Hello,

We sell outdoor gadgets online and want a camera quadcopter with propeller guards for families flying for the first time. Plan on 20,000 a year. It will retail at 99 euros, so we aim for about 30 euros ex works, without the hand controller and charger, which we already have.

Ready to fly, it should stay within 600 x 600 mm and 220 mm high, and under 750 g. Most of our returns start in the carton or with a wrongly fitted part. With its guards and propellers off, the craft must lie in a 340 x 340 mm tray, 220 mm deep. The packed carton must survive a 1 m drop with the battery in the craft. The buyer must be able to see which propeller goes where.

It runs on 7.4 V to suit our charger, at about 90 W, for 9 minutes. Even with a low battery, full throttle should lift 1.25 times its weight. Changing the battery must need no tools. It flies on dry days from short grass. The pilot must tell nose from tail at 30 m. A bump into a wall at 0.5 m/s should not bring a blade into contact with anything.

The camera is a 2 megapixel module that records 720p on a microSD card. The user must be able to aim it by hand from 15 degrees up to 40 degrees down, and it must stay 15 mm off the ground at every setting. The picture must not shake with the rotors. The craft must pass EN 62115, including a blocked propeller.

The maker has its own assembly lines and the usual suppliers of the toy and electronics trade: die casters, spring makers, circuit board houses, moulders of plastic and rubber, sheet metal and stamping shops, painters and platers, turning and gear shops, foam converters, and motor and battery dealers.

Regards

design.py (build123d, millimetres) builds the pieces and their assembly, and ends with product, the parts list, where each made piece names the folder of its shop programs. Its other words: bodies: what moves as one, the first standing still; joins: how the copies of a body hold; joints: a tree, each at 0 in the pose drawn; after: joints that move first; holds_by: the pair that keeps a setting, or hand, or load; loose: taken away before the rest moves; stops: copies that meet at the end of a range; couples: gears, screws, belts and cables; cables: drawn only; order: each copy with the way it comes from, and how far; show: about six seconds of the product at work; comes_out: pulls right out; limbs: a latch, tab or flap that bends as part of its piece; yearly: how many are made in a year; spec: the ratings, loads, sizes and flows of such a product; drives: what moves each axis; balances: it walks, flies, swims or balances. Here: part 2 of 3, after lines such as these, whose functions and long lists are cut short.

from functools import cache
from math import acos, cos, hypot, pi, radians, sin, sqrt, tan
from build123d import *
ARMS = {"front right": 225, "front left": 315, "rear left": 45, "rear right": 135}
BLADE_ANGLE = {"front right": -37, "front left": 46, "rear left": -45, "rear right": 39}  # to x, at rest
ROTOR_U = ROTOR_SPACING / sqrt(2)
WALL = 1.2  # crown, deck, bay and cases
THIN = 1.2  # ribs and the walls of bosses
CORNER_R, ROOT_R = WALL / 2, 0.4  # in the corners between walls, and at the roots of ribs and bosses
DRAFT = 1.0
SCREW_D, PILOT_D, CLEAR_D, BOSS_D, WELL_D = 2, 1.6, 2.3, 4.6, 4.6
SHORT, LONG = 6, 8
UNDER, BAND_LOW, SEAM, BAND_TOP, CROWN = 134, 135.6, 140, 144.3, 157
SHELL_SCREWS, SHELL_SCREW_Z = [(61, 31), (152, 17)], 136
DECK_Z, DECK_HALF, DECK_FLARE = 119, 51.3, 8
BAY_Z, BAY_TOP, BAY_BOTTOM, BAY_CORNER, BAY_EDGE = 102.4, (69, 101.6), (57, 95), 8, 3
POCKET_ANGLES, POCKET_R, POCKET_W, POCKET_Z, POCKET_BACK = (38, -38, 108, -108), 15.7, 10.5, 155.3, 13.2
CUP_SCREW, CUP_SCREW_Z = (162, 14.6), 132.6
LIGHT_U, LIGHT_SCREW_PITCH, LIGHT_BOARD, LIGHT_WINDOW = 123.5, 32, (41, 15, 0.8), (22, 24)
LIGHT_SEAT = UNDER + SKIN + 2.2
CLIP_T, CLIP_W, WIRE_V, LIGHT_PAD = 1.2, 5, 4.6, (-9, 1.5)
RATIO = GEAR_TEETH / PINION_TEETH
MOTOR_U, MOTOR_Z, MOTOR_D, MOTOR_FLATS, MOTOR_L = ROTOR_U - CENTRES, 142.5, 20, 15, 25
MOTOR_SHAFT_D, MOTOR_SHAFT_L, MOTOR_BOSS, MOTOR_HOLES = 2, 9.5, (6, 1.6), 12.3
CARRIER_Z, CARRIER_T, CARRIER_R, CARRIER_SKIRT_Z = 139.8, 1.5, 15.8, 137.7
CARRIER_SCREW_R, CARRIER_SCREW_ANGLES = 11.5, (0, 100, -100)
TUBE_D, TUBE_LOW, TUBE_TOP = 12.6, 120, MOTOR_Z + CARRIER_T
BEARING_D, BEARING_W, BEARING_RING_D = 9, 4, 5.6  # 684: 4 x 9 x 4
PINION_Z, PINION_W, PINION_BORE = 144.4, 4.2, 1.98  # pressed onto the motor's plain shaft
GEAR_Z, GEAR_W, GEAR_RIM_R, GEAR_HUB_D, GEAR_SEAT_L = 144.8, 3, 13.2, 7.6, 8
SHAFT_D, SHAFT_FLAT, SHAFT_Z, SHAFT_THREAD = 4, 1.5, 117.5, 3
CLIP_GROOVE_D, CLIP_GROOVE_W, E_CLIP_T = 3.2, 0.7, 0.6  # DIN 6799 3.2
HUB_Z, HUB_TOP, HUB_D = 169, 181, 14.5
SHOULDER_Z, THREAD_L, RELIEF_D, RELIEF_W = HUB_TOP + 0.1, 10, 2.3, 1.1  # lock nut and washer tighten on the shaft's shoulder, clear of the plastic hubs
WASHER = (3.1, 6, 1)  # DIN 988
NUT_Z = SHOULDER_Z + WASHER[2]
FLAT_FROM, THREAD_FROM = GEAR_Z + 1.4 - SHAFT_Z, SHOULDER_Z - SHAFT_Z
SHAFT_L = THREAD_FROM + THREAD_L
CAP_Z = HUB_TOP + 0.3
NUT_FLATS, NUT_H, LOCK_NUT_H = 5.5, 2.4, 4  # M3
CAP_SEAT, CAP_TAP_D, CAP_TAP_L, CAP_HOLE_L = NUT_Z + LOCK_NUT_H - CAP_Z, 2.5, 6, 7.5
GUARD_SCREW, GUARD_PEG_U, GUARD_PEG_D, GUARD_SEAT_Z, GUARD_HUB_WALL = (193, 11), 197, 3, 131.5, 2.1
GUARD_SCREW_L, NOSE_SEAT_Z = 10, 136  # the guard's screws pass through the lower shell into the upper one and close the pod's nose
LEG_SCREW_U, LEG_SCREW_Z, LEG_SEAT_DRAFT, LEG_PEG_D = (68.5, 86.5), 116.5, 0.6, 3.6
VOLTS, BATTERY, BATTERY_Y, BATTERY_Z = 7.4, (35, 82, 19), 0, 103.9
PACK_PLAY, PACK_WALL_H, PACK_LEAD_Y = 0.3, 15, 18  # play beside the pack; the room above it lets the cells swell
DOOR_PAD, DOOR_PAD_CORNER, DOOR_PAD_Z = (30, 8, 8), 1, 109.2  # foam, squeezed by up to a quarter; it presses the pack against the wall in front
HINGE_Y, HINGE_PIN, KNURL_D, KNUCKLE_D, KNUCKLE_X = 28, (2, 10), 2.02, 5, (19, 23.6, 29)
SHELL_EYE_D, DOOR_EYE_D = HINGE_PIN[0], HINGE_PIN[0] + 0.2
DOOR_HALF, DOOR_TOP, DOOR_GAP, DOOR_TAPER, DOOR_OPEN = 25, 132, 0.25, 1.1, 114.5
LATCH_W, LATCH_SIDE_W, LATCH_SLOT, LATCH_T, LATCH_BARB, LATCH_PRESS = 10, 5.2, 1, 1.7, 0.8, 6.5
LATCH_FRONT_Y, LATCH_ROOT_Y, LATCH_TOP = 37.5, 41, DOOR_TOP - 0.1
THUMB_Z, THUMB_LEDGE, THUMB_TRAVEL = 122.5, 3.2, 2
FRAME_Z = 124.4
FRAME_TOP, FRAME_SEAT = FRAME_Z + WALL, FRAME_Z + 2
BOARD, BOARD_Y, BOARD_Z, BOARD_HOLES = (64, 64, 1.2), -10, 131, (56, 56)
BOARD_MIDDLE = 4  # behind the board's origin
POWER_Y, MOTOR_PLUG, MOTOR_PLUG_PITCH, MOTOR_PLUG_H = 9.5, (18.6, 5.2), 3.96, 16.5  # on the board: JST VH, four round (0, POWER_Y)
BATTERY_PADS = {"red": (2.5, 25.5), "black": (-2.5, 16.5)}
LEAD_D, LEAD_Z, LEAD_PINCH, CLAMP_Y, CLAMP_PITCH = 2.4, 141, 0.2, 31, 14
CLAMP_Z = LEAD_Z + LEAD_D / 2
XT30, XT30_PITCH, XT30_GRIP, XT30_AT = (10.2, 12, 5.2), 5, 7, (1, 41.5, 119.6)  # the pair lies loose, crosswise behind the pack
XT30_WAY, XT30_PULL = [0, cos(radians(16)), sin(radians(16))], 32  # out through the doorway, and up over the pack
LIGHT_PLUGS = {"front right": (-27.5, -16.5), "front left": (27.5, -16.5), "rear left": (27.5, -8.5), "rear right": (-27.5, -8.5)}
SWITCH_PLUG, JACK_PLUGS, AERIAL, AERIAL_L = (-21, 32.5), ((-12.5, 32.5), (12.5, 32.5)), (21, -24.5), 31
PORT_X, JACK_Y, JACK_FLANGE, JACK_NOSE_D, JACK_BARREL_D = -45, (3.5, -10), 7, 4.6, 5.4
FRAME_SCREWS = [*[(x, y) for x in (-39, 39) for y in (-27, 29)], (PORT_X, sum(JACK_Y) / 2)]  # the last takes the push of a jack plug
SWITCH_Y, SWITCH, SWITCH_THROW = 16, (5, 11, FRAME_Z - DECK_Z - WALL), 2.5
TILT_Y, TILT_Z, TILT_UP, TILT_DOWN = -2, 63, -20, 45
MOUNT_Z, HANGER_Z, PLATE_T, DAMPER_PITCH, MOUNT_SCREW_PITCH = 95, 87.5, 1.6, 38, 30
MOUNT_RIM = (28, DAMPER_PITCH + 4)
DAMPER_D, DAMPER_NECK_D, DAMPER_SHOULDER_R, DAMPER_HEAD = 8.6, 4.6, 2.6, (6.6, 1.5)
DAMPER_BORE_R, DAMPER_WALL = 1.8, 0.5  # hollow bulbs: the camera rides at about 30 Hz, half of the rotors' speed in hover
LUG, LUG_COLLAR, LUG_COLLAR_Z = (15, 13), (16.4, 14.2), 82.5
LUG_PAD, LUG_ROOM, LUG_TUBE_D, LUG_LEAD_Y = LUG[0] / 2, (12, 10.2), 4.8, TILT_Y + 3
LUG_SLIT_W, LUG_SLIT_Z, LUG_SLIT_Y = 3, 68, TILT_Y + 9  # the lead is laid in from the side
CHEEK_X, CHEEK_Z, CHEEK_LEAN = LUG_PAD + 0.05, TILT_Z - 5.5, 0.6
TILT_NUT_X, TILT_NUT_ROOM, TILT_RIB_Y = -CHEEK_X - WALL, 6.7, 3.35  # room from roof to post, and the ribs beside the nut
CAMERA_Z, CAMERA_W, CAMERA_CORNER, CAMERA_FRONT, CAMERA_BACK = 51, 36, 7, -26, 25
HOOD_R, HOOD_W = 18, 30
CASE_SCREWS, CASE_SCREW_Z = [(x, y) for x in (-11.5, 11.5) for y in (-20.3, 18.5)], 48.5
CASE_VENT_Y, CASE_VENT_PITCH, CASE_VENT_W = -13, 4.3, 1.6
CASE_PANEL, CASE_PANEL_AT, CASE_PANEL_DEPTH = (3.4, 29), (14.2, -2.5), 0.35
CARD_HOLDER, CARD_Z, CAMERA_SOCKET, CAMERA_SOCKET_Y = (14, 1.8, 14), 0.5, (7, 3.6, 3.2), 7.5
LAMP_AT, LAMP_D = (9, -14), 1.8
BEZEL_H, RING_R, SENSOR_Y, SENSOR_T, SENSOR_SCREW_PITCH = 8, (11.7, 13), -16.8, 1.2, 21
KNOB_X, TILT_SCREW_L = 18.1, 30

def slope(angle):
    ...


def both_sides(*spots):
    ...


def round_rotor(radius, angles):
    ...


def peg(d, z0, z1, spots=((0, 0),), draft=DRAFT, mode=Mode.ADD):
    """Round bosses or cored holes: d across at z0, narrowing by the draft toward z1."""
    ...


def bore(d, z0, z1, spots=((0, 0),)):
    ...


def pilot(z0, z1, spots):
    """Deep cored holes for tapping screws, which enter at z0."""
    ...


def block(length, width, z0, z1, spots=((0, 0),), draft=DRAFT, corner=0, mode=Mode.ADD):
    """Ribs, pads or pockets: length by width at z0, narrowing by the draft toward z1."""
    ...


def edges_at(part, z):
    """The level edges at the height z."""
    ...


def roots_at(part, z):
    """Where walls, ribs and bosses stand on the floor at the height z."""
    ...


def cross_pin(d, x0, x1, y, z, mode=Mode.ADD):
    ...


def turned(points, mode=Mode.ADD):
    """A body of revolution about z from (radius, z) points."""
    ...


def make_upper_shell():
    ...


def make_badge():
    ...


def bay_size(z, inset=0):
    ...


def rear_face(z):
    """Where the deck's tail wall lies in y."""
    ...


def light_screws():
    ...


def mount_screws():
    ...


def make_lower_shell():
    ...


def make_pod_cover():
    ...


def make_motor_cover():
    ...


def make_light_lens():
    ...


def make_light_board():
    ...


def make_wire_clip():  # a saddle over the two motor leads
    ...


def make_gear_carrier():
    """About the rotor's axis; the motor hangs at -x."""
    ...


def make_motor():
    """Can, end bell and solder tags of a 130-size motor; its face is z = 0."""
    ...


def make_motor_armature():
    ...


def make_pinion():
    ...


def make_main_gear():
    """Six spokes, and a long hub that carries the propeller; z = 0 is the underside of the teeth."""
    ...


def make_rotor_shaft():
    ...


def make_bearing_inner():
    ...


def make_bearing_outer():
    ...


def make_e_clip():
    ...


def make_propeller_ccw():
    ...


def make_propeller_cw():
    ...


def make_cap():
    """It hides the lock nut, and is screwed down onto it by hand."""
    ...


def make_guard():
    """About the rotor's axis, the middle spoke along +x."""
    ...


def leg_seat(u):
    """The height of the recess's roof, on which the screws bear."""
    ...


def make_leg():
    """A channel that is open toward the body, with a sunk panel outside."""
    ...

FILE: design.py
# ---------------------------------------------------------------- battery door, frame and electrics
@cache
def door_form(inset=0):
    """The tail of the bay as a cup that opens toward the nose."""
    top = DECK_Z + 2 * bool(inset)
    with BuildPart() as form:
        for z in (BAY_Z + inset, top):
            with BuildSketch(Plane.XY.offset(z)) as section:
                half, tail = [size / 2 for size in bay_size(z, inset)]
                front = HINGE_Y + 0.3 - 3 * bool(inset)
                Polygon((-half, front), (half, front), (half - DOOR_TAPER, tail), (DOOR_TAPER - half, tail), align=None)
                fillet(section.vertices().group_by(Axis.Y)[-1], BAY_CORNER - inset)
        loft(ruled=True)
        with BuildSketch(Plane.YZ):  # draft of the floor and of the top edge
            Polygon((HINGE_Y - 5, BAY_Z + inset + 0.01), (HINGE_Y + 30, BAY_Z + inset + 0.4), (HINGE_Y + 30, top - 0.4), (HINGE_Y - 5, top - 0.01), align=None)
        extrude(amount=BAY_TOP[0], both=True, mode=Mode.INTERSECT)
        fillet(form.faces().sort_by(Axis.Z)[0].edges().filter_by(lambda e: e.center().Y > HINGE_Y + 2), BAY_EDGE - inset)
    return form.part


def latch_slots(low=THUMB_Z - THUMB_TRAVEL + 0.6, high=DOOR_TOP + 2):
    """The two slots that part the latch's middle arm and its thumb pad from the side arms; they widen toward the tail."""
    with BuildPart() as slots:
        with Locations(*[Location((side * (LATCH_W + LATCH_SLOT) / 2, LATCH_ROOT_Y, (low + high) / 2), (-90, 0, 0)) for side in (-1, 1)]):
            block(LATCH_SLOT, high - low, 0, rear_face(DOOR_TOP) + 4 - LATCH_ROOT_Y, draft=-3)
    return slots.part


def make_battery_door():
    low, under = DECK_Z - 1.5, LATCH_TOP - LATCH_T
    catch, tail, spring_w = rear_face(DOOR_TOP + DOOR_GAP) - WALL - 0.02, rear_face(LATCH_TOP), LATCH_W + 2 * (LATCH_SLOT + LATCH_SIDE_W)
    with BuildPart() as door:
        add(door_form())
        add(door_form(WALL), mode=Mode.SUBTRACT)
        with BuildSketch(Plane.YZ):  # tongue in the deck's tail wall
            Polygon((bay_size(low)[1] / 2 - WALL, low), (bay_size(low)[1] / 2 - 0.1, low), (rear_face(DECK_Z), DECK_Z), (tail, LATCH_TOP),
                    (tail - WALL, LATCH_TOP), (rear_face(DECK_Z) - WALL - 0.3, DECK_Z), align=None)
        extrude(amount=DOOR_HALF, both=True)
        # latch: a flat spring whose side arms run forward and whose middle arm comes back, 3 N at the thumb pad
        with Locations(Location((0, tail - WALL / 2, LATCH_TOP - LATCH_T / 2), (90, 0, 0))):
            block(spring_w, LATCH_T + 0.15, 0, tail - WALL / 2 - LATCH_FRONT_Y, draft=0.55)
        with BuildSketch(Plane.YZ):  # barb, and the ledge under the thumb
            Polygon((catch, under + 0.5), (catch, LATCH_TOP + LATCH_BARB + 0.35), (catch - 0.5, LATCH_TOP + LATCH_BARB + 0.35), (catch - 3.5, LATCH_TOP - 0.1),
                    (catch - 3.5, under + 0.5), align=None)
            pad = rear_face(THUMB_Z)
            Polygon((pad - 0.5, THUMB_Z), (pad + THUMB_LEDGE, THUMB_Z + 0.1), (pad + THUMB_LEDGE, THUMB_Z + 1.3), (pad - 0.5, THUMB_Z + 1.4), align=None)
        extrude(amount=LATCH_W / 2, both=True)
        for z in (THUMB_Z + 3.5, THUMB_Z + 6):
            with Locations((0, rear_face(z), z)):
                Box(LATCH_W - 2, 1.2, 1)
        add(latch_slots(), mode=Mode.SUBTRACT)
        block(LATCH_W + LATCH_SLOT, 12, THUMB_Z - THUMB_TRAVEL, THUMB_Z, [(0, DECK_HALF)], 0, mode=Mode.SUBTRACT)
        with BuildPart() as ribs:  # behind the knuckles
            with Locations(*[Location((side * sum(KNUCKLE_X[:2]) / 2, HINGE_Y, BAY_Z), (-90, 0, 0)) for side in (-1, 1)]):
                block(KNUCKLE_X[1] - KNUCKLE_X[0] - 0.1, KNUCKLE_D + 0.1, 0, 24, draft=-0.7)
            add(door_form(WALL / 2), mode=Mode.INTERSECT)
        for side in (-1, 1):
            cross_pin(KNUCKLE_D + 0.6, side * KNUCKLE_X[1], side * BAY_TOP[0], HINGE_Y, BAY_Z, Mode.SUBTRACT)
            cross_pin(KNUCKLE_D, side * KNUCKLE_X[0], side * KNUCKLE_X[1], HINGE_Y, BAY_Z)
            cross_pin(DOOR_EYE_D, side * KNUCKLE_X[0], side * KNUCKLE_X[1], HINGE_Y, BAY_Z, Mode.SUBTRACT)
        for z in (109, 111.5, 114):  # thumb ridges
            with Locations((0, bay_size(z)[1] / 2, z)):
                Box(20, 1.2, 1)
    return door.part


def make_door_pad():
    with BuildPart() as pad:
        with BuildSketch():
            RectangleRounded(*DOOR_PAD[:2], DOOR_PAD_CORNER)
        extrude(amount=DOOR_PAD[2])
    return pad.part


def board_holes():
    return [(x * BOARD_HOLES[0] / 2, BOARD_MIDDLE + y * BOARD_HOLES[1] / 2) for x in (-1, 1) for y in (-1, 1)]


def board_screws():
    return [(x, BOARD_Y + y) for x, y in board_holes()]


def clamp_screws():
    return [(side * CLAMP_PITCH / 2, CLAMP_Y) for side in (-1, 1)]


def make_board_frame():  # roof of the bay; carries the board, holds switch, sockets and battery lead
    jacks = [(PORT_X, y) for y in JACK_Y]
    with BuildPart() as frame:
        with BuildSketch(Plane.XY.offset(FRAME_Z)):
            with Locations((0, -2.5)):
                RectangleRounded(86, 73, 4)
            with Locations((PORT_X + 1.5, 4)):
                RectangleRounded(12, 40, 2)
            with Locations((0, -5)), GridLocations(19, 20, 2, 3):
                RectangleRounded(15, 16, 2, mode=Mode.SUBTRACT)
            with Locations((-30, -3), (31, -3)):
                RectangleRounded(14, 39, 2, mode=Mode.SUBTRACT)
            with Locations((PORT_X, SWITCH_Y)):
                Rectangle(2.6, 8, mode=Mode.SUBTRACT)
        extrude(amount=FRAME_TOP - FRAME_Z)
        block(THIN, 50, FRAME_TOP, FRAME_TOP + 1.8, [(x, -11) for x in (-20.5, 20.5)])
        peg(BOSS_D + 0.2, FRAME_TOP, BOARD_Z, board_screws())
        pilot(BOARD_Z, FRAME_Z, board_screws())
        peg(BOSS_D + 0.8, FRAME_TOP, CLAMP_Z, clamp_screws())  # the lead clamp's posts, and its saddle between them
        block(CLAMP_PITCH, THIN + 0.3, FRAME_TOP, LEAD_Z - LEAD_D / 2 + LEAD_PINCH, [(0, CLAMP_Y)], 0.6)
        pilot(CLAMP_Z, CLAMP_Z - SHORT, clamp_screws())
        peg(2.9, FRAME_Z, CLAMP_Z - SHORT - THIN, clamp_screws(), mode=Mode.SUBTRACT)
        peg(BOSS_D + 1, FRAME_TOP, FRAME_SEAT, FRAME_SCREWS)
        bore(CLEAR_D, FRAME_Z, FRAME_SEAT, FRAME_SCREWS)
        bore(JACK_BARREL_D + 0.3, FRAME_Z, FRAME_TOP, jacks)
    return frame.part


def make_lead_clamp():
    with BuildPart() as clamp:
        with BuildSketch():
            RectangleRounded(CLAMP_PITCH + 7, 7, 2)
            with GridLocations(CLAMP_PITCH, 1, 2, 1):
                Circle(CLEAR_D / 2, mode=Mode.SUBTRACT)
        extrude(amount=PLATE_T)
        block(CLAMP_PITCH - 5, THIN, PLATE_T, PLATE_T + 1.2, both_sides((0, 2.2)))
    return clamp.part


def make_flight_board():
    with BuildPart() as board:
        with BuildSketch():
            with Locations((0, BOARD_MIDDLE)):
                Rectangle(*BOARD[:2])
            with Locations(*board_holes()):
                Circle(1.1, mode=Mode.SUBTRACT)
            with Locations(*BATTERY_PADS.values()):
                Circle(1.2, mode=Mode.SUBTRACT)
        extrude(amount=BOARD[2])
    return board.part


def make_aerial():  # a quarter wave at 2.4 GHz, bent over under the upper shell; its end goes through the pad
    rise, bend = 7, 3
    with BuildPart() as wire:
        with BuildLine(Plane.XZ) as way:
            FilletPolyline((0, 0), (0, rise + bend), (rise + bend * (pi / 2 - 1) - AERIAL_L, rise + bend), radius=bend)
        with BuildSketch():
            Circle(0.5)
        sweep(path=way.line)
    return wire.part


def make_battery():
    with BuildPart() as pack:
        Box(*BATTERY, align=(Align.CENTER, Align.CENTER, Align.MIN))
        fillet(pack.edges(), 2)
    return pack.part


def plug_nose(play, y0, y1):
    """The keyed section of an XT30 pair: two corners are cut."""
    w, h, key = XT30[0] / 2 - 0.8 + play, XT30[2] / 2 - 0.8 + play, 1.1
    with BuildSketch(Plane.ZX.offset(y0)) as section:
        with Locations((XT30[2] / 2, 0)):
            Polygon((-h, -w), (h, -w), (h, w - key), (h - key, w), (key - h, w), (-h, w - key), align=None)
    extrude(section.sketch, y1 - y0, mode=Mode.SUBTRACT if play else Mode.ADD)


def make_battery_socket():  # XT30
    with BuildPart() as socket:
        block(*XT30[:2], 0, XT30[2], draft=0)
        plug_nose(-0.01, 1, XT30[1] / 2)
    return socket.part


def make_battery_plug():  # XT30
    with BuildPart() as plug:
        block(XT30[0], XT30_GRIP, 0, XT30[2], [(0, (XT30[1] + XT30_GRIP) / 2)], 0)
        plug_nose(0, 1.2, XT30[1] / 2)
    return plug.part


def make_switch():
    with BuildPart() as body:
        block(*SWITCH[:2], 0, SWITCH[2], draft=0)
        block(0.5, 1.4, SWITCH[2], SWITCH[2] + 3, both_sides((0, 2.5)), 0)
        block(3.3, 5 + SWITCH_THROW, 0.5, 2.1, draft=0, mode=Mode.SUBTRACT)
        block(2.4, 2.6 + SWITCH_THROW, 0, 0.5, draft=0, mode=Mode.SUBTRACT)
    return body.part


def make_switch_slider():
    with BuildPart() as slider:
        block(3.2, 5, 0.55, 2.05, draft=0)
        block(2.2, 2.4, -3.5, 0.55, draft=0)
    return slider.part


def make_jack():  # 2.5 mm three-pole socket
    with BuildPart() as jack:
        block(JACK_FLANGE, JACK_FLANGE, 0, SWITCH[2], draft=0)
        peg(JACK_NOSE_D, 0, -WALL, draft=0)
        peg(JACK_BARREL_D, SWITCH[2], 11.5, draft=0)
        bore(2.5, -WALL, 10.2)
    return jack.part


def make_camera_plug():  # 2.5 mm three-pole plug
    with BuildPart() as plug:
        turned([(0, 11), (0.8, 11), (1.25, 10.4), (1.25, 0), (3.3, 0), (3.3, -4), (2.8, -5), (2.6, -11), (1.8, -13), (0, -13)])
    return plug.part


# ---------------------------------------------------------------- camera and mount
def damper_spots():
    return [(x * DAMPER_PITCH / 2, TILT_Y + y * DAMPER_PITCH / 2) for x in (-1, 1) for y in (-1, 1)]


def damper_plate(z, screw_hole):
    with BuildSketch(Plane.XY.offset(z)) as plate:
        with Locations((0, TILT_Y)):
            Rectangle(DAMPER_PITCH + 2, DAMPER_PITCH + 6)
        with Locations(*damper_spots()):
            Circle(4.6)
            Circle(DAMPER_NECK_D / 2, mode=Mode.SUBTRACT)
        with Locations(*mount_screws()):
            Circle(screw_hole / 2, mode=Mode.SUBTRACT)
    extrude(plate.sketch, PLATE_T)


def make_mount_plate():
    top = MOUNT_Z + PLATE_T
    with BuildPart() as hollow:
        block(MOUNT_RIM[0] - 3, MOUNT_RIM[1] - 3, top, BAY_Z, [(0, TILT_Y)], -DRAFT, 1)
        fillet(edges_at(hollow, top), PLATE_T / 2)
    with BuildPart() as plate:
        damper_plate(MOUNT_Z, CLEAR_D)
        block(*MOUNT_RIM, top, BAY_Z, [(0, TILT_Y)], corner=2)
        fillet([edge for edge in roots_at(plate, top) if abs(edge.center().X) < MOUNT_RIM[0] / 2 + 1], PLATE_T / 2)
        add(hollow.part, mode=Mode.SUBTRACT)
        block(6, MOUNT_SCREW_PITCH, MOUNT_Z, top, [(x, TILT_Y) for x in (-7.5, 7.5)], -DRAFT, 2, Mode.SUBTRACT)  # windows
        bore(4.3, MOUNT_Z, BAY_Z)
    return plate.part


def make_damper():
    gap, neck, (head_d, head_h) = MOUNT_Z - HANGER_Z - PLATE_T, DAMPER_NECK_D / 2, DAMPER_HEAD
    half = [(DAMPER_SHOULDER_R, gap / 2), (neck, gap / 2), (neck, gap / 2 + PLATE_T), (head_d / 2, gap / 2 + PLATE_T),
            (head_d / 2, gap / 2 + PLATE_T + 0.5), (neck, gap / 2 + PLATE_T + head_h), (DAMPER_BORE_R, gap / 2 + PLATE_T + head_h)]
    with BuildPart() as damper:
        with BuildSketch(Plane.XZ):
            with BuildLine():
                Polyline(*half, (DAMPER_BORE_R, gap / 2 - 0.2))
                ThreePointArc((DAMPER_BORE_R, gap / 2 - 0.2), (DAMPER_D / 2 - DAMPER_WALL, 0), (DAMPER_BORE_R, 0.2 - gap / 2))
                Polyline((DAMPER_BORE_R, 0.2 - gap / 2), *[(r, -z) for r, z in half[::-1]])
                ThreePointArc(half[0], (DAMPER_D / 2, 0), (half[0][0], -half[0][1]))
            make_face()
        revolve(axis=Axis.Z)
    return damper.part


def lug_slit():
    """In the lug's rear wall."""
    with BuildPart() as slit:
        block(LUG_SLIT_W, 3, LUG_SLIT_Z, HANGER_Z + PLATE_T, [(0, TILT_Y + LUG[1] / 2 - 1.5)], -4)
    return slit.part


def make_hanger():
    """The damped plate and the hollow lug on which the camera tilts; the lead runs down the lug and leaves it under the hood."""
    top, low = HANGER_Z + PLATE_T, TILT_Z - LUG[1] / 2
    with BuildPart() as lug:
        block(*LUG, top, low, [(0, TILT_Y)], 0.6)
        with BuildSketch(Plane.YZ):
            with Locations((TILT_Y, TILT_Z)):
                Circle(LUG[1] / 2 - 0.4)
                Rectangle(2 * LUG[1], 2 * (top - TILT_Z), align=(Align.CENTER, Align.MIN))
        extrude(amount=LUG[0], both=True, mode=Mode.INTERSECT)
    with BuildPart() as hanger:
        damper_plate(HANGER_Z, 6)
        add(lug.part)
        block(*LUG_COLLAR, HANGER_Z, LUG_COLLAR_Z, [(0, TILT_Y)])
        with Locations(*[Location((side * (LUG_PAD - 0.25), TILT_Y, TILT_Z), (0, side * 90, 0)) for side in (-1, 1)]):
            Cone(4.7, 4.2, 0.5)  # friction pads, with a lead-in
        block(*LUG_ROOM, TILT_Z, top, [(0, TILT_Y)], -0.6, mode=Mode.SUBTRACT)
        block(*LUG_ROOM, TILT_Z, low, [(0, TILT_Y)], -0.6, mode=Mode.SUBTRACT)
        cross_pin(LUG_TUBE_D, -LUG_PAD, LUG_PAD, TILT_Y, TILT_Z)  # carries the wing screw's squeeze
        cross_pin(3.2, -LUG_PAD, LUG_PAD, TILT_Y, TILT_Z, Mode.SUBTRACT)
        block(28, THIN, top, top + 1.2, [(0, TILT_Y + side * (DAMPER_PITCH / 2 + 2.2)) for side in (-1, 1)])
        add(lug_slit(), mode=Mode.SUBTRACT)
        block(DAMPER_PITCH + LUG_SLIT_W, LUG_SLIT_W, HANGER_Z, top, [(-DAMPER_PITCH / 2, LUG_SLIT_Y)], 0, mode=Mode.SUBTRACT)
    return hanger.part


def octagon(plane, inset):
    """The camera's section; its sides lean in from the seam."""
    half, flat, lean = CAMERA_W / 2 - inset, CAMERA_W / 2 - CAMERA_CORNER - 0.41 * inset, 0.6
    right = [(flat, -half), (half - lean, -flat), (half, 0), (half - lean, flat), (flat, half)]
    with BuildSketch(plane) as section:
        Polygon(*right, *[(-x, -y) for x, y in right], align=None)
    return section.sketch


@cache
def case_form(side, inset=0):
    """The upper (1) or lower (-1) half of the camera's case; with an inset, the rounded room inside."""
    front, seam = CAMERA_FRONT - 3 * bool(inset), CAMERA_Z - bool(inset)
    length = CAMERA_BACK - inset - front
    rows = ((front, inset), (CAMERA_BACK - 3 - 0.4 * inset, inset), (CAMERA_BACK, 3 + 1.4 * inset))
    with BuildPart() as form:
        loft([octagon(Plane((0, y, CAMERA_Z), (1, 0, 0), (0, -1, 0)), step) for y, step in rows], ruled=True)
        block(2 * CAMERA_W, length, seam, CAMERA_Z + CAMERA_W, [(0, front + length / 2)], 0.6, mode=Mode.INTERSECT)
        if inset:
            fillet(form.edges().filter_by(lambda edge: edge.center().Y > CAMERA_FRONT and edge.center().Z > CAMERA_Z + 1), CORNER_R)
        if side < 0:
            mirror(about=Plane.XY.offset(CAMERA_Z), mode=Mode.REPLACE)
        else:
            with BuildPart() as hood:
                cross_pin(2 * (HOOD_R - inset), -HOOD_W, HOOD_W, TILT_Y, TILT_Z)
                block(HOOD_W - 2 * inset, 4 * HOOD_R, TILT_Z - 2, TILT_Z + HOOD_R + 1, draft=9, mode=Mode.INTERSECT)
                fillet(hood.edges().filter_by(GeomType.LINE, reverse=True), 2 - inset)
            if not inset:
                fillet(form.edges(Select.NEW), CORNER_R)
    return form.part


def case_vents(side, numbers):
    spots = [(x, CASE_VENT_Y + k * CASE_VENT_PITCH) for x in (-CAMERA_W / 2, CAMERA_W / 2) for k in numbers]
    block(2 * WALL + 1.8, CASE_VENT_W + 0.2, CAMERA_Z, CAMERA_Z + side * 8, spots, mode=Mode.SUBTRACT)


def sensor_stops(side):
    """Ribs behind the sensor board."""
    block(6, 1, CAMERA_Z + side * 0.3, CAMERA_Z + side * CAMERA_W, [(x, SENSOR_Y + SENSOR_T + 0.7) for x in (-15.5, 15.5)], -0.6)


def card_window(side):
    """The holder of the microSD card, 11 x 1, ends flush with the back, where a fingertip clicks the card in and out."""
    block(CARD_HOLDER[0] + 0.4, 6, CAMERA_Z, CAMERA_Z + CARD_Z + side * (CARD_HOLDER[1] / 2 + 0.2), [(0, CAMERA_BACK)], mode=Mode.SUBTRACT)


def lug_way():
    """The slot in the hood and the room between the cheeks, which widens upward; the slot's ends lie flat on the lug and stop the tilt."""
    front, back = [[Vector(side * (LUG[1] / 2 - 0.1), up).rotate(Axis.Z, -tilt) for up in (HOOD_R / 2, 2 * HOOD_R)] for side, tilt in ((-1, TILT_UP), (1, TILT_DOWN))]
    edge = [(CHEEK_X + (z - TILT_Z) * slope(CHEEK_LEAN), z) for z in (CHEEK_Z, TILT_Z + HOOD_R + 1)]
    with BuildPart() as way:
        with BuildSketch(Plane.XZ):
            Polygon(*edge, *[(-x, z) for x, z in edge[::-1]], align=None)
        extrude(amount=2 * HOOD_R, both=True)
        with BuildSketch(Plane.YZ.shift_origin((0, TILT_Y, TILT_Z))):
            Polygon((front[0].X, -HOOD_R), (back[0].X, -HOOD_R), *back, *front[::-1], align=None)
        extrude(amount=HOOD_W, both=True, mode=Mode.INTERSECT)
    return way.part


def cheek_block(half):
    """Both cheeks and the room between them; half is its half width at the pivot."""
    levels = (CHEEK_Z, TILT_Z + HOOD_R + 1)
    across, along = [(half + (z - TILT_Z) * slope(CHEEK_LEAN), z) for z in levels], [(LUG[1] / 2 + (z - CHEEK_Z) * slope(4), z) for z in levels]
    with BuildPart() as cheeks:
        for plane, edge, mode in ((Plane.XZ, across, Mode.ADD), (Plane.YZ, along, Mode.INTERSECT)):
            with BuildSketch(Plane((0, TILT_Y, 0), plane.x_dir, plane.z_dir)):
                Polygon(*edge, *[(-x, z) for x, z in edge[::-1]], align=None)
            extrude(amount=HOOD_R, both=True, mode=mode)
    return cheeks.part


def on_rib_flanks(edges):
    """The edges on the flanks of the cheeks' ribs; the nut's trap between two of them keeps its corners."""
    return edges.filter_by(lambda edge: (TILT_RIB_Y if edge.center().X < 0 else 0) < abs(edge.center().Y - TILT_Y) < TILT_RIB_Y + 1.5)


def make_camera_top():
    roof, trap_x = TILT_Z + HOOD_R, -TILT_NUT_X + 4
    with BuildPart() as inside:  # cheeks that squeeze the lug, and the nut's trap: sides, back and roof
        peg(BOSS_D - 0.4, CAMERA_Z, roof, CASE_SCREWS, -0.8)
        sensor_stops(1)
        add(cheek_block(CHEEK_X + WALL))
        block(9, 1, TILT_Z - 3.5, roof, [(x, TILT_Y + y) for x in (-trap_x, trap_x) for y in (-TILT_RIB_Y, TILT_RIB_Y)], -0.6)
        fillet(on_rib_flanks(inside.edges(Select.NEW)).filter_by(lambda edge: edge.length > HOOD_R), ROOT_R)
        block(1, 1.6, TILT_Z - 3.5, roof, [(TILT_NUT_X - NUT_H - 0.8, TILT_Y + y) for y in (-2.6, 2.6)], -0.6)
        block(9, 1, TILT_Z + TILT_NUT_ROOM / 2, roof, [(-trap_x, TILT_Y)], -0.6)
        fillet(inside.edges(Select.NEW).filter_by(lambda edge: edge.length > HOOD_R / 2), ROOT_R)
        add(case_form(1, WALL / 2), mode=Mode.INTERSECT)
    with BuildPart() as case:
        add(case_form(1))
        cross_pin(8, HOOD_W / 2 - 1.6, KNOB_X, TILT_Y, TILT_Z)
        add(case_form(1, WALL), mode=Mode.SUBTRACT)
        add(inside.part)
        roots = case.edges(Select.NEW).filter_by(lambda edge: edge.center().Z > TILT_Z - 3)
        of_ribs = on_rib_flanks(roots).filter_by(lambda edge: abs(edge.center().X) > CHEEK_X + 2 * WALL)
        of_rear_bosses = roots.filter_by(lambda edge: edge.center().Y > CASE_SCREWS[1][1] - BOSS_D)
        fillet([*of_ribs, *of_rear_bosses], ROOT_R)
        add(lug_way(), mode=Mode.SUBTRACT)
        cross_pin(3.2, TILT_NUT_X - 1, KNOB_X, TILT_Y, TILT_Z, Mode.SUBTRACT)
        pilot(CAMERA_Z, CASE_SCREW_Z + LONG + 1, CASE_SCREWS)
        case_vents(1, (0, 1, 4, 5, 6))
        card_window(1)
    return case.part


def make_camera_bottom():
    low, post_x = CAMERA_Z - CAMERA_W / 2, TILT_NUT_X - NUT_H / 2
    with BuildPart() as inside:
        peg(WELL_D + 2, CAMERA_Z, low, CASE_SCREWS, -0.6)
        sensor_stops(-1)
        block(-2 * post_x, 0.9, CAMERA_Z - 0.3, low, [(2 * post_x, TILT_Y)], -0.55)
        add(case_form(-1, WALL / 2), mode=Mode.INTERSECT)
    with BuildPart() as panels:
        block(*CASE_PANEL, low, CAMERA_Z, [(side * CASE_PANEL_AT[0], CASE_PANEL_AT[1]) for side in (-1, 1)], 0)
        add(case_form(-1).moved(Pos(0, 0, CASE_PANEL_DEPTH)), mode=Mode.SUBTRACT)
    with BuildPart() as case:
        add(case_form(-1))
        add([case_form(-1, WALL), panels.part], mode=Mode.SUBTRACT)
        add(inside.part)
        peg(2.5, low + WALL / 2, TILT_Z - TILT_NUT_ROOM / 2, [(post_x, TILT_Y)], 0.6)  # shuts the trap of the tilt nut
        card_window(-1)
        peg(WELL_D - 0.3, CASE_SCREW_Z, low - 1, CASE_SCREWS, -0.6, Mode.SUBTRACT)
        bore(CLEAR_D, CASE_SCREW_Z, CAMERA_Z, CASE_SCREWS)
        case_vents(-1, range(7))
        block(13, CASE_VENT_W, low - 1, low + WALL + 1, [(0, -16 + k * CASE_VENT_PITCH) for k in range(8)], 0, mode=Mode.SUBTRACT)
    return case.part


def make_bezel():
    """z = 0 lies on the case's front; +z looks ahead."""
    back, bosses = CAMERA_FRONT - SENSOR_Y, both_sides((0, SENSOR_SCREW_PITCH / 2))
    with BuildPart() as room:
        loft([octagon(Plane.XY.offset(z), inset) for z, inset in ((-3, 2.6), (2.9, 2.9))], ruled=True)
        turned([(0, 2), (13.3, 2), (12.6, 6.4), (12, 6.4), (8.4, 2.9), (3.4, 2.9), (3.2, 4.4), (0, 4.4)])
        peg(BOSS_D - 0.2, back, BEZEL_H, bosses, -0.6, Mode.SUBTRACT)
    with BuildPart() as bezel:
        loft([octagon(Plane.XY.offset(z), inset) for z, inset in ((0, 0), (2.6, 0.1), (4.6, 1.6))], ruled=True)
        extrude(octagon(Plane.XY.offset(-2), WALL + 0.15), 2)
        turned([(0, 4), (15.6, 4), (15.6, 4.6), (13.9, BEZEL_H), (0, BEZEL_H)])
        with PolarLocations(15.4, 4, start_angle=45):  # grip notches
            block(2.6, 6.5, 5.2, BEZEL_H + 1, draft=-3, mode=Mode.SUBTRACT)
        turned([(0, 5.6), (4.3, 5.6), (4.6, 4.2), (7.4, 4.2), (7.6, 5), (8.6, 5.2), (RING_R[0] - 0.5, BEZEL_H), (0, BEZEL_H)], Mode.SUBTRACT)
        turned([(RING_R[0] - 1.2, BEZEL_H - 0.4), (RING_R[1] + 0.05, BEZEL_H - 0.4), (RING_R[1] + 0.05, BEZEL_H), (RING_R[0] - 1.2, BEZEL_H)], Mode.SUBTRACT)
        add(room.part, mode=Mode.SUBTRACT)
        peg(BOSS_D - 0.2, back, 0, bosses, -0.6)
        bore(PILOT_D, back, back + SHORT, bosses)
        bore(3.6, 0, BEZEL_H)
        bore(LAMP_D, 2, 5, [LAMP_AT])
    return bezel.part


def make_lens_ring():
    with BuildPart() as ring:
        turned([(RING_R[0], 0), (RING_R[1], 0), (RING_R[1], 1.1), (RING_R[1] - 0.3, 1.4), (RING_R[0] + 0.3, 1.4), (RING_R[0], 1.1)])
    return ring.part

def make_camera_module():
    """Sensor board with lens, and the recorder board with its microSD holder and the lead's socket behind."""
    face = CAMERA_FRONT - SENSOR_Y
    with BuildPart() as module:
        extrude(octagon(Plane.XY.offset(face - SENSOR_T), WALL + 0.2), SENSOR_T)
        block(12, 12, face, face + 5, draft=0)
        turned([(0, face), (4, face), (4, 2.6), (1.7, 2.6), (1.7, 5), (0, 5.3)])
        with Locations((0, -1, face - SENSOR_T)):
            Box(15, 1.2, CAMERA_BACK - SENSOR_Y - SENSOR_T - WALL - 0.3, align=(Align.CENTER, Align.CENTER, Align.MAX))
        with Locations((0, CARD_Z, CAMERA_FRONT - CAMERA_BACK)):
            Box(*CARD_HOLDER, align=(Align.CENTER, Align.CENTER, Align.MIN))
            Box(11.2, 1.1, CARD_HOLDER[2] - 0.5, align=(Align.CENTER, Align.CENTER, Align.MIN), mode=Mode.SUBTRACT)
        with Locations((0, -0.4, CAMERA_FRONT - CAMERA_SOCKET_Y)):
            Box(*CAMERA_SOCKET, align=(Align.CENTER, Align.MIN, Align.CENTER))
        with Locations((0, -2.1, face - 15)):
            Box(10, 1, 10)
        bore(CLEAR_D, face - SENSOR_T, face, both_sides((0, SENSOR_SCREW_PITCH / 2)))
    return module.part


def make_wing_screw():
    with BuildPart() as screw:
        turned([(0, -TILT_SCREW_L), (1.2, -TILT_SCREW_L), (1.5, -TILT_SCREW_L + 0.3), (1.5, 0), (4, 0), (4.4, 1), (3.8, 4.2), (0, 4.2)])
        with BuildSketch(Plane.YZ) as wings:
            Polygon((-4, 0.6), (4, 0.6), (10, 2.5), (10.5, 7.2), (7.5, 7.2), (3, 4), (-3, 4), (-7.5, 7.2), (-10.5, 7.2), (-10, 2.5), align=None)
            fillet(wings.vertices().filter_by(lambda p: abs(p.X) > 7), 1.2)
        extrude(amount=1.1, both=True)
    return screw.part


# ---------------------------------------------------------------- standard parts
def pan_screw(d, length, head_d, head_h, point):
    with BuildPart() as screw:
        turned([(0, -length), (d / 2 - point / 2, -length), (d / 2, point - length), (d / 2, 0), (head_d / 2, 0), (head_d / 2, head_h / 2),
                (head_d / 3, head_h), (0, head_h)])
        with Locations(Location(), Rot(0, 0, 90)):
            block(2.1, 0.5, head_h - 0.9, head_h, draft=0, mode=Mode.SUBTRACT)
    return screw.part


def make_short_screw():
    return pan_screw(SCREW_D, SHORT, 3.8, 1.66, 1.6)


def make_long_screw():
    return pan_screw(SCREW_D, LONG, 3.8, 1.66, 1.6)


def make_guard_screw():
    return pan_screw(SCREW_D, GUARD_SCREW_L, 3.8, 1.66, 1.6)


def make_motor_screw():
    return pan_screw(2, 4, 4, 1.6, 0.3)


def make_tilt_nut():
    with BuildPart() as nut:
        with BuildSketch():
            RegularPolygon(NUT_FLATS / 2, 6, major_radius=False)
            Circle(1.5, mode=Mode.SUBTRACT)
        extrude(amount=NUT_H)
    return nut.part


def make_lock_nut():
    with BuildPart() as nut:
        add(make_tilt_nut())
        turned([(1.5, NUT_H), (2.6, NUT_H), (2.6, LOCK_NUT_H - 0.4), (2.2, LOCK_NUT_H), (1.5, LOCK_NUT_H)])
    return nut.part


def make_washer():
    with BuildPart() as washer:
        peg(WASHER[1], 0, WASHER[2], draft=0)
        bore(WASHER[0], 0, WASHER[2])
    return washer.part


def make_hinge_pin():
    with BuildPart() as pin:
        peg(HINGE_PIN[0], 0, HINGE_PIN[1], draft=0)
        chamfer(pin.edges().filter_by(GeomType.CIRCLE), 0.25)
        peg(KNURL_D, HINGE_PIN[1] / 2, HINGE_PIN[1] - 0.5, draft=0)  # a straight knurl, whose crests bite 0.1 into the shell; drawn at its mean
    return pin.part


# ---------------------------------------------------------------- assembly
ARM_PLACES = [Rot(0, 0, angle) for angle in ARMS.values()]
ROTORS = [arm * Pos(ROTOR_U, 0, 0) * Rot(0, 0, BLADE_ANGLE[name] - ARMS[name]) for name, arm in zip(ARMS, ARM_PLACES)]
MOTORS = [arm * Pos(MOTOR_U, 0, 0) * Rot(0, 0, 180 - RATIO * (BLADE_ANGLE[name] - ARMS[name])) for name, arm in zip(ARMS, ARM_PLACES)]
NOSE = Location((0, CAMERA_FRONT, CAMERA_Z), (90, 0, 0))
UP = Rot(180, 0, 0)  # a screw driven from below
PLUG_PAIR = Plane(XT30_AT, x_dir=(0, 0, 1), z_dir=(0, 1, 0)).location
TAIL_WALL = Plane((0, bay_size(DOOR_PAD_Z, WALL)[1] / 2, DOOR_PAD_Z), x_dir=(1, 0, 0), z_dir=(0, BAY_Z - DECK_Z, (BAY_TOP[1] - BAY_BOTTOM[1]) / 2)).location
LIGHT_TOP, BOARD_TOP = LIGHT_SEAT + LIGHT_BOARD[2], BOARD_Z + BOARD[2]
BEARING_Z = (TUBE_LOW, TUBE_TOP - BEARING_W)


def places(spots, z, turn=Location(), frames=(Location(),)):
    return [frame * Pos(x, y, z) * turn for frame in frames for x, y in spots]


if __name__ == "__main__":
    short_screw, long_screw, motor_screw = make_short_screw(), make_long_screw(), make_motor_screw()
    pod_cover, motor_cover, lens, light_board, wire_clip = make_pod_cover(), make_motor_cover(), make_light_lens(), make_light_board(), make_wire_clip()
    carrier, motor, armature, pinion, gear = make_gear_carrier(), make_motor(), make_motor_armature(), make_pinion(), make_main_gear()
    shaft, outer_ring, inner_ring, e_clip = make_rotor_shaft(), make_bearing_outer(), make_bearing_inner(), make_e_clip()
    ccw, cw, cap, lock_nut, washer = make_propeller_ccw(), make_propeller_cw(), make_cap(), make_lock_nut(), make_washer()
    guard, guard_screw, leg = make_guard(), make_guard_screw(), make_leg()
    jack, damper, hinge_pin = make_jack(), make_damper(), make_hinge_pin()
    assembly = Compound(children=[
        Location() * make_lower_shell(),  # Lower shell-1
        Location() * make_upper_shell(),  # Upper shell-1
        Pos(0, 0, CROWN) * make_badge(),  # Badge-1
        *[arm * pod_cover for arm in ARM_PLACES],  # Pod cover
        *[arm * motor_cover for arm in ARM_PLACES],  # Motor cover
        *[arm * lens for arm in ARM_PLACES],  # Light lens
        *[arm * Pos(LIGHT_U, 0, LIGHT_TOP) * UP * light_board for arm in ARM_PLACES[:2]],  # Front light board
        *[arm * Pos(LIGHT_U, 0, LIGHT_TOP) * UP * light_board for arm in ARM_PLACES[2:]],  # Rear light board
        *[place * wire_clip for place in places(light_screws(), LIGHT_TOP, frames=ARM_PLACES)],  # Wire clip
        *[arm * Pos(ROTOR_U, 0, 0) * carrier for arm in ARM_PLACES],  # Gear carrier
        *[arm * Pos(MOTOR_U, 0, MOTOR_Z) * motor for arm in ARM_PLACES],  # Motor
        *[place * Pos(0, 0, MOTOR_Z) * armature for place in MOTORS],  # Motor armature
        *[place * Pos(0, 0, PINION_Z) * pinion for place in MOTORS],  # Pinion
        *[rotor * Pos(0, 0, GEAR_Z) * gear for rotor in ROTORS],  # Main gear
        *[rotor * Pos(0, 0, SHAFT_Z) * shaft for rotor in ROTORS],  # Rotor shaft
        *[rotor * Pos(0, 0, z) * outer_ring for rotor in ROTORS for z in BEARING_Z],  # Bearing outer ring
        *[rotor * Pos(0, 0, z) * inner_ring for rotor in ROTORS for z in BEARING_Z],  # Bearing inner ring
        *[arm * Pos(ROTOR_U, 0, TUBE_LOW - E_CLIP_T) * Rot(0, 0, 180) * e_clip for arm in ARM_PLACES],  # E-clip
        ROTORS[0] * Pos(0, 0, HUB_Z) * ccw,  # Front propeller CCW-1
        ROTORS[1] * Pos(0, 0, HUB_Z) * cw,  # Front propeller CW-1
        ROTORS[2] * Pos(0, 0, HUB_Z) * ccw,  # Rear propeller CCW-1
        ROTORS[3] * Pos(0, 0, HUB_Z) * cw,  # Rear propeller CW-1
        *[rotor * Pos(0, 0, CAP_Z) * cap for rotor in ROTORS],  # Spinner cap
        *[rotor * Pos(0, 0, SHOULDER_Z) * washer for rotor in ROTORS],  # Propeller washer
        *[rotor * Pos(0, 0, NUT_Z) * lock_nut for rotor in ROTORS],  # Cap lock nut
        *[arm * Pos(ROTOR_U, 0, 0) * guard for arm in ARM_PLACES],  # Guard
        *[arm * leg for arm in ARM_PLACES],  # Leg
        Location() * make_battery_door(),  # Battery door-1
        TAIL_WALL * make_door_pad(),  # Door pad-1
        *[Pos(side * KNUCKLE_X[0], HINGE_Y, BAY_Z) * Rot(0, side * 90, 0) * hinge_pin for side in (-1, 1)],  # Hinge pin
        Location() * make_board_frame(),  # Board frame-1
        Pos(0, BOARD_Y, BOARD_Z) * make_flight_board(),  # Flight board-1
        Pos(AERIAL[0], BOARD_Y + AERIAL[1], BOARD_TOP) * make_aerial(),  # Aerial-1
        Pos(0, CLAMP_Y, CLAMP_Z) * make_lead_clamp(),  # Lead clamp-1
        PLUG_PAIR * make_battery_socket(),  # Battery socket-1
        PLUG_PAIR * make_battery_plug(),  # Battery plug-1
        Pos(0, BATTERY_Y, BATTERY_Z) * make_battery(),  # Battery-1
        Pos(PORT_X, SWITCH_Y, DECK_Z + WALL) * make_switch(),  # Power switch-1
        Pos(PORT_X, SWITCH_Y - SWITCH_THROW / 2, DECK_Z + WALL) * make_switch_slider(),  # Switch slider-1
        *[Pos(PORT_X, y, DECK_Z + WALL) * jack for y in JACK_Y],  # Accessory socket
        Pos(PORT_X, JACK_Y[0], DECK_Z) * make_camera_plug(),  # Camera plug-1
        Location() * make_mount_plate(),  # Mount plate-1
        *[place * damper for place in places(damper_spots(), (MOUNT_Z + HANGER_Z + PLATE_T) / 2)],  # Damper
        Location() * make_hanger(),  # Camera hanger-1
        Location() * make_camera_top(),  # Camera top-1
        Location() * make_camera_bottom(),  # Camera bottom-1
        NOSE * make_bezel(),  # Bezel-1
        NOSE * Pos(0, 0, BEZEL_H - 0.4) * make_lens_ring(),  # Lens ring-1
        NOSE * make_camera_module(),  # Camera module-1
        Pos(KNOB_X, TILT_Y, TILT_Z) * Rot(0, 90, 0) * make_wing_screw(),  # Tilt screw-1
        Pos(TILT_NUT_X, TILT_Y, TILT_Z) * Rot(0, -90, 0) * make_tilt_nut(),  # Tilt nut-1
        *[place * short_screw for place in places(both_sides(*SHELL_SCREWS), SHELL_SCREW_Z, UP, ARM_PLACES)],  # Shell screw
        *[place * short_screw for place in places(round_rotor(POCKET_R, POCKET_ANGLES), POCKET_Z, frames=ARM_PLACES)],  # Pod screw
        *[place * short_screw for place in places(round_rotor(CARRIER_SCREW_R, CARRIER_SCREW_ANGLES), CARRIER_Z + CARRIER_T, frames=ARM_PLACES)],  # Carrier screw
        *[place * motor_screw for place in places(both_sides((MOTOR_U, MOTOR_HOLES / 2)), TUBE_TOP, frames=ARM_PLACES)],  # Motor screw, thread lock
        *[place * short_screw for place in places(both_sides(CUP_SCREW), CUP_SCREW_Z, UP, ARM_PLACES)],  # Cover screw
        *[place * short_screw for place in places(light_screws(), LIGHT_TOP + CLIP_T, frames=ARM_PLACES)],  # Light screw
        *[place * guard_screw for place in places(both_sides(GUARD_SCREW), GUARD_SEAT_Z, UP, ARM_PLACES)],  # Guard screw
        *[arm * Pos(u, 0, leg_seat(u)) * UP * long_screw for arm in ARM_PLACES for u in LEG_SCREW_U],  # Leg screw
        *[place * short_screw for place in places(FRAME_SCREWS, FRAME_SEAT)],  # Frame screw
        *[place * short_screw for place in places(board_screws(), BOARD_TOP)],  # Board screw
        *[place * short_screw for place in places(clamp_screws(), CLAMP_Z + PLATE_T)],  # Clamp screw
        *[place * short_screw for place in places(mount_screws(), MOUNT_Z, UP)],  # Mount screw
        *[place * long_screw for place in places(CASE_SCREWS, CASE_SCREW_Z, UP)],  # Case screw
        *[place * short_screw for place in places(both_sides((0, SENSOR_SCREW_PITCH / 2)), CAMERA_FRONT - SENSOR_Y - SENSOR_T, UP, [NOSE])],  # Sensor screw
    ])


# ---------------------------------------------------------------- product
ABOVE, BELOW = [0, 0, 1], [0, 0, -1]
EACH = range(1, len(ARMS) + 1)
PROPELLERS = ["Front propeller CCW-1", "Front propeller CW-1", "Rear propeller CCW-1", "Rear propeller CW-1"]
LIGHT_BOARDS = ["Front light board-1", "Front light board-2", "Rear light board-1", "Rear light board-2"]
MATT = "#232326 plastic"


def copies(piece, count, first=1):
    return [f"{piece}-{k}" for k in range(first, first + count)]


def of_arm(piece, i, count):
    return copies(piece, count, (i - 1) * count + 1)


def at_arm(i, u, v, z):
    return [round(c, 3) for c in (ARM_PLACES[i - 1] * Pos(u, v, z)).position]


def put(names, way=None, travel=40):
    return {"put": names if isinstance(names, list) else [names], **({"from": way, "travel": travel} if way else {})}


def moulded(name, material="ABS", finish=MATT, folder=None, **more):
    return {name: {"folder": folder or name.lower().replace(" ", "_"), "material": material, "finish": finish, **more}}


def cable(d, colour, *points):
    """Points are (place, direction), on the frame unless a body follows."""
    return {"d": d, "finish": f"{colour} plastic", "through": [[body[0] if body else "frame", list(at), list(way)] for at, way, *body in points]}


def on_board(x, y, above):
    return [x, BOARD_Y + y, BOARD_TOP + above]


def motor_plug(name):
    """The middle of a motor's socket on the board."""
    return (1 if "left" in name else -1) * MOTOR_PLUG[0], POWER_Y + (1 if "rear" in name else -1) * MOTOR_PLUG[1]


def arm_cables(i, name):
    side, ahead = 1 if "left" in name else -1, 1 if "rear" in name else -1
    out, (x, y) = at_arm(i, 1, 0, 0), motor_plug(name)
    leads = []
    for colour, v in (("red", -1), ("black", 1)):
        pin_y = y + v * side * MOTOR_PLUG_PITCH / 2
        leads.append(cable(1.6, colour, (on_board(x, pin_y, 0), ABOVE), (on_board(x, pin_y, MOTOR_PLUG_H - 1), ABOVE),
                           (on_board(x + side * 3, pin_y + ahead * 4.5, MOTOR_PLUG_H + 4.5), (side * 0.55, ahead * 0.85, 0)),
                           (at_arm(i, 52, v * 2.5, 150), at_arm(i, 1, 0, -0.3)), (at_arm(i, 85, v * WIRE_V, 140.5), at_arm(i, 1, 0, -0.15)),
                           *[(at_arm(i, u, v * WIRE_V, LIGHT_TOP + 1), out) for u in (LIGHT_U - 20, LIGHT_U + 18)],
                           (at_arm(i, MOTOR_U - 8.9, v * 3, 131), BELOW), (at_arm(i, MOTOR_U - 8.9, v * 3, MOTOR_Z - MOTOR_L + 1.4), BELOW)))
    x, y = LIGHT_PLUGS[name]
    for colour, v in (("red", 1), ("black", -1)):
        leads.append(cable(0.9, colour, (on_board(x, y + v, 0), ABOVE), (on_board(x, y + v, 7), ABOVE),
                           (on_board(x + side * (5 + v), y + v + ahead * 7, 11.5), (side * 0.4, ahead, 0)),
                           (at_arm(i, 75, v * 1.2, 145), out), (at_arm(i, 105, v * 1.2, 145.5), out),
                           (at_arm(i, LIGHT_U + LIGHT_PAD[0], v * LIGHT_PAD[1], LIGHT_TOP), BELOW)))
    return leads


def battery_leads(colour, pole):
    """From the board through the clamp and round a loop to the socket; from the pack's flank to the plug."""
    (x, y), (pair_x, pair_y, pair_z), bend = BATTERY_PADS[colour], XT30_AT, 3.2 * LEAD_D
    pole_y, pole_z, socket_x, plug_x = pair_y + XT30[2] / 2, pair_z + pole * XT30_PITCH / 2, pair_x - XT30[1] / 2, pair_x + XT30[1] / 2 + XT30_GRIP
    loop_x = socket_x - 16 + pole * LEAD_D / 2
    return [cable(LEAD_D, colour, (on_board(x, y, 0), ABOVE), ([x, BOARD_Y + y + LEAD_Z - BOARD_TOP, LEAD_Z], (0, 1, 0)), ([x, CLAMP_Y + 3, LEAD_Z], (0, 1, 0)),
                  ([x - 9, pole_y + pole * LEAD_D / 2, LEAD_Z], (-1, 0, 0)), ([loop_x, pole_y, (LEAD_Z + pole_z) / 2], BELOW),
                  ([socket_x - 4, pole_y, pole_z], (1, 0, 0), "plug pair"), ([socket_x, pole_y, pole_z], (1, 0, 0), "plug pair")),
            cable(LEAD_D, colour, ([BATTERY[0] / 2, PACK_LEAD_Y, pair_z - 1 + pole * LEAD_D / 2], (0.5, 1, 0), "pack"),
                  ([plug_x + bend + 1, pole_y - bend - 1, pole_z], (0, 1, 0), "pack"), ([plug_x, pole_y, pole_z], (-1, 0, 0), "plug pair"))]


def drive_steps(i):
    """Every press has its anvil. The lower bearing goes onto the bare shaft, up to the clip, and into the carrier by its outer ring;
    the upper one is pushed by both rings, and the gear by its hub, while the shaft's lower end stands on the anvil."""
    out, lower, upper = at_arm(i, 1, 0, 0), *[[f"Bearing outer ring-{k}", f"Bearing inner ring-{k}"] for k in (2 * i - 1, 2 * i)]
    return [{"group": f"motor {i}", "steps": [put([f"Motor-{i}", f"Motor armature-{i}"]), put(f"Pinion-{i}", ABOVE, 10)]},
            {"group": f"shaft {i}", "steps": [put(f"Rotor shaft-{i}"), put(f"E-clip-{i}", out, 6), put(lower, ABOVE, 75)]},
            {"group": f"carrier {i}", "steps": [
                put(f"Gear carrier-{i}"), put(f"@shaft {i}", BELOW, 75), put(upper, ABOVE, 55),
                put(f"@motor {i}", BELOW), put(of_arm("Motor screw, thread lock", i, 2), ABOVE, 10)]},
            put(f"@carrier {i}", ABOVE), put(of_arm("Carrier screw", i, 3), ABOVE, 15), put(f"Main gear-{i}", ABOVE, 50)]


def tapped(d, pitch, start, end, male=False):
    return {"male": male, "d": d, "pitch": pitch, "from": start, "to": end}


MOTOR_NAME = "brushed DC motor 130 size, 7.4 V, 42000 rpm, 0.25 ohm, 12 mN m at 7.5 A, with suppression capacitors and leads to a JST VH plug"
BATTERY_NAME = "lithium polymer battery 2S 7.4 V 2.0 Ah 25C, with protection board, thermistor, balance lead and XT30 plug"
SWITCH_NAME = "slide switch, one pole, 30 V 1 A"

product = {
    "name": "Camera quadcopter with propeller guards",
    "yearly": 20000,
    "pieces": {
        **moulded("Lower shell"), **moulded("Upper shell"), **moulded("Badge", finish="#9a5428 plastic"),
        **moulded("Pod cover"), **moulded("Motor cover"), **moulded("Light lens", "PC", "#e8eaf0 plastic"),
        **moulded("Wire clip", finish="white plastic"), **moulded("Gear carrier", "PA6-GF30", "black plastic"),
        **moulded("Main gear", "acetal (POM)", "white plastic"),
        **moulded("Front propeller CCW", "PP", "#ff7a35 plastic", "propeller_ccw"), **moulded("Front propeller CW", "PP", "#ff7a35 plastic", "propeller_cw"),
        **moulded("Rear propeller CCW", "PP", MATT, "propeller_ccw"), **moulded("Rear propeller CW", "PP", MATT, "propeller_cw"),
        **moulded("Spinner cap", finish="black plastic", threads=[tapped(SHAFT_THREAD, 0.5, [0, 0, CAP_SEAT], [0, 0, CAP_SEAT + CAP_TAP_L])]),
        **moulded("Guard", "PP"), **moulded("Leg", "PP"),
        **moulded("Battery door"), **moulded("Board frame"), **moulded("Lead clamp"), **moulded("Mount plate"), **moulded("Camera hanger"),
        **moulded("Damper", "silicone", "black rubber"), **moulded("Camera top"), **moulded("Camera bottom"), **moulded("Bezel"),
        **moulded("Lens ring", finish="chrome"),
        "Door pad": {"folder": "door_pad", "material": "foam", "finish": "dark grey rubber"},
        "Pinion": {"folder": "pinion", "material": "brass C360", "finish": "brass"},
        "Rotor shaft": {"folder": "rotor_shaft", "material": "stainless steel 303", "finish": "stainless steel",
                        "threads": [tapped(SHAFT_THREAD, 0.5, [0, 0, SHAFT_L], [0, 0, THREAD_FROM + RELIEF_W], True)]},
        "Flight board": {"folder": "flight_board", "material": "FR4", "finish": "red plastic"},
        "Front light board": {"folder": "front_light_board", "material": "FR4", "finish": "white plastic"},
        "Rear light board": {"folder": "rear_light_board", "material": "FR4", "finish": "white plastic"},
        "Motor": {"bought": MOTOR_NAME, "material": "steel", "finish": "zinc steel", "grams": 14,
                  "threads": [tapped(2, 0.4, [x, y, 0], [x, y, -3.8]) for x, y in both_sides((0, MOTOR_HOLES / 2))]},
        "Motor armature": {"bought": MOTOR_NAME, "material": "steel", "finish": "steel", "grams": 7},
        "Bearing outer ring": {"bought": "BEARING 684"}, "Bearing inner ring": {"bought": "BEARING 684"},
        "E-clip": {"bought": "DIN6799 3.2"}, "Cap lock nut": {"bought": "ISO10511 M3"},
        "Propeller washer": {"bought": "support washer DIN 988, 3 x 6 x 1", "material": "steel", "finish": "zinc steel", "grams": 0.17},
        "Hinge pin": {"bought": "knurled pin 2 x 10", "material": "steel", "finish": "zinc steel", "grams": 0.25},
        "Battery": {"bought": BATTERY_NAME, "finish": "blue plastic", "grams": 104},
        "Battery plug": {"bought": "XT30 plug, two poles, 30 A, on the pack's lead", "material": "PA6", "finish": "yellow plastic", "grams": 1},
        "Battery socket": {"bought": "XT30 socket, two poles, 30 A", "material": "PA6", "finish": "yellow plastic", "grams": 1},
        "Aerial": {"bought": f"wire aerial 2.4 GHz, {AERIAL_L} mm", "material": "copper", "finish": "copper", "grams": 0.2},
        "Power switch": {"bought": SWITCH_NAME, "finish": "zinc steel", "grams": 0.7},
        "Switch slider": {"bought": SWITCH_NAME, "finish": "black plastic", "grams": 0.1},
        "Accessory socket": {"bought": "jack socket 2.5 mm, three poles", "finish": "black plastic", "grams": 0.8},
        "Camera plug": {"bought": "jack plug 2.5 mm, three poles, moulded onto a lead with a keyed 1.25 mm plug at its other end", "finish": "white plastic", "grams": 1.2},
        "Camera module": {"bought": "camera module 2 MP, 720p recorder with microSD holder, 5 to 9 V, 1 W", "finish": "black plastic", "grams": 7},
        "Tilt screw": {"bought": "wing screw M3x30 with plastic wings", "material": "steel", "finish": "black plastic", "grams": 2.2,
                       "threads": [tapped(3, 0.5, [0, 0, 0], [0, 0, -TILT_SCREW_L], True)]},
        "Tilt nut": {"bought": "ISO4032 M3"}, "Motor screw, thread lock": {"bought": "ISO7045 M2x4"},
        **{f"{use} screw": {"bought": f"TAPPING {SCREW_D}x{SHORT}"}
           for use in ("Shell", "Pod", "Carrier", "Cover", "Light", "Frame", "Board", "Clamp", "Mount", "Sensor")},
        **{f"{use} screw": {"bought": f"TAPPING {SCREW_D}x{LONG}"} for use in ("Leg", "Case")},
        "Guard screw": {"bought": f"TAPPING {SCREW_D}x{GUARD_SCREW_L}"},
    },
    "bodies": {
        "frame": ["Lower shell-1"],
        **{f"{name} rotor": [f"Rotor shaft-{i}", f"Main gear-{i}", f"E-clip-{i}", PROPELLERS[i - 1], f"Spinner cap-{i}", f"Cap lock nut-{i}",
                             f"Propeller washer-{i}", *of_arm("Bearing inner ring", i, 2)] for i, name in zip(EACH, ARMS)},
        **{f"{name} motor": [f"Motor armature-{i}", f"Pinion-{i}"] for i, name in zip(EACH, ARMS)},
        "camera": ["Camera top-1", "Camera bottom-1", "Bezel-1", "Lens ring-1", "Camera module-1", "Tilt screw-1", "Tilt nut-1",
                   *copies("Case screw", 4), *copies("Sensor screw", 2)],
        "door": ["Battery door-1", "Door pad-1"],
        "pack": ["Battery-1"],
        "plug pair": ["Battery socket-1", "Battery plug-1"],  # it is drawn out on its leads, the pack following, and is parted outside the craft
        "slider": ["Switch slider-1"],
    },
    "joins": [
        ["Badge-1", "Upper shell-1", "glue"], ["Lens ring-1", "Bezel-1", "glue"], ["Door pad-1", "Battery door-1", "glue"],
        ["Battery plug-1", "Battery socket-1", "press"],  # its split pins hold it, and it pulls out by hand
        ["Aerial-1", "Flight board-1", "solder"],
        ["Camera plug-1", "Accessory socket-1", "press"],  # the socket's contact springs hold it, and it pulls out by hand
        *[[pin, "Lower shell-1", "press"] for pin in copies("Hinge pin", 2)],
        *[[damper, plate, "snap"] for damper in copies("Damper", 4) for plate in ("Mount plate-1", "Camera hanger-1")],
        *[join for i in EACH for join in (
            [f"Pinion-{i}", f"Motor armature-{i}", "press"], [f"Main gear-{i}", f"Rotor shaft-{i}", "press"],
            [f"E-clip-{i}", f"Rotor shaft-{i}", "snap"],
            *[[ring, f"Gear carrier-{i}", "press"] for ring in of_arm("Bearing outer ring", i, 2)],
            *[[ring, f"Rotor shaft-{i}", "press"] for ring in of_arm("Bearing inner ring", i, 2)])],  # a push fit between clip and gear
    ],
    "joints": [
        *[{"name": f"{name} {part}", "type": "hinge", "on": "frame", "moves": f"{name} {part}", "at": at_arm(i, u, 0, TUBE_TOP), "axis": ABOVE}
          for i, name in zip(EACH, ARMS) for part, u in (("rotor", ROTOR_U), ("motor", MOTOR_U))],
        {"name": "camera tilt", "type": "hinge", "on": "frame", "moves": "camera", "at": [0, TILT_Y, TILT_Z], "axis": [1, 0, 0],
         "range": [TILT_UP, TILT_DOWN], "holds_by": ["Camera top-1", "Camera hanger-1"]},
        {"name": "door", "type": "hinge", "on": "frame", "moves": "door", "at": [0, HINGE_Y, BAY_Z], "axis": [-1, 0, 0],
         "range": [0, DOOR_OPEN], "after": {"latch": LATCH_PRESS}, "holds_by": ["latch", "Lower shell-1"]},
        {"name": "plug pair", "type": "slide", "on": "frame", "moves": "plug pair", "at": list(XT30_AT), "axis": XT30_WAY,
         "range": [0, XT30_PULL], "loose": True, "after": {"latch": LATCH_PRESS, "door": DOOR_OPEN}},
        {"name": "pack", "type": "slide", "on": "frame", "moves": "pack", "at": [0, BATTERY_Y, BATTERY_Z + BATTERY[2] / 2], "axis": [0, 1, 0],
         "range": [0, 100], "comes_out": True, "after": {"latch": LATCH_PRESS, "door": DOOR_OPEN, "plug pair": XT30_PULL}},
        {"name": "switch", "type": "slide", "on": "frame", "moves": "slider", "at": [PORT_X, SWITCH_Y, DECK_Z + WALL + 1], "axis": [0, 1, 0],
         "range": [0, SWITCH_THROW], "holds_by": ["Switch slider-1", "Power switch-1"]},
    ],
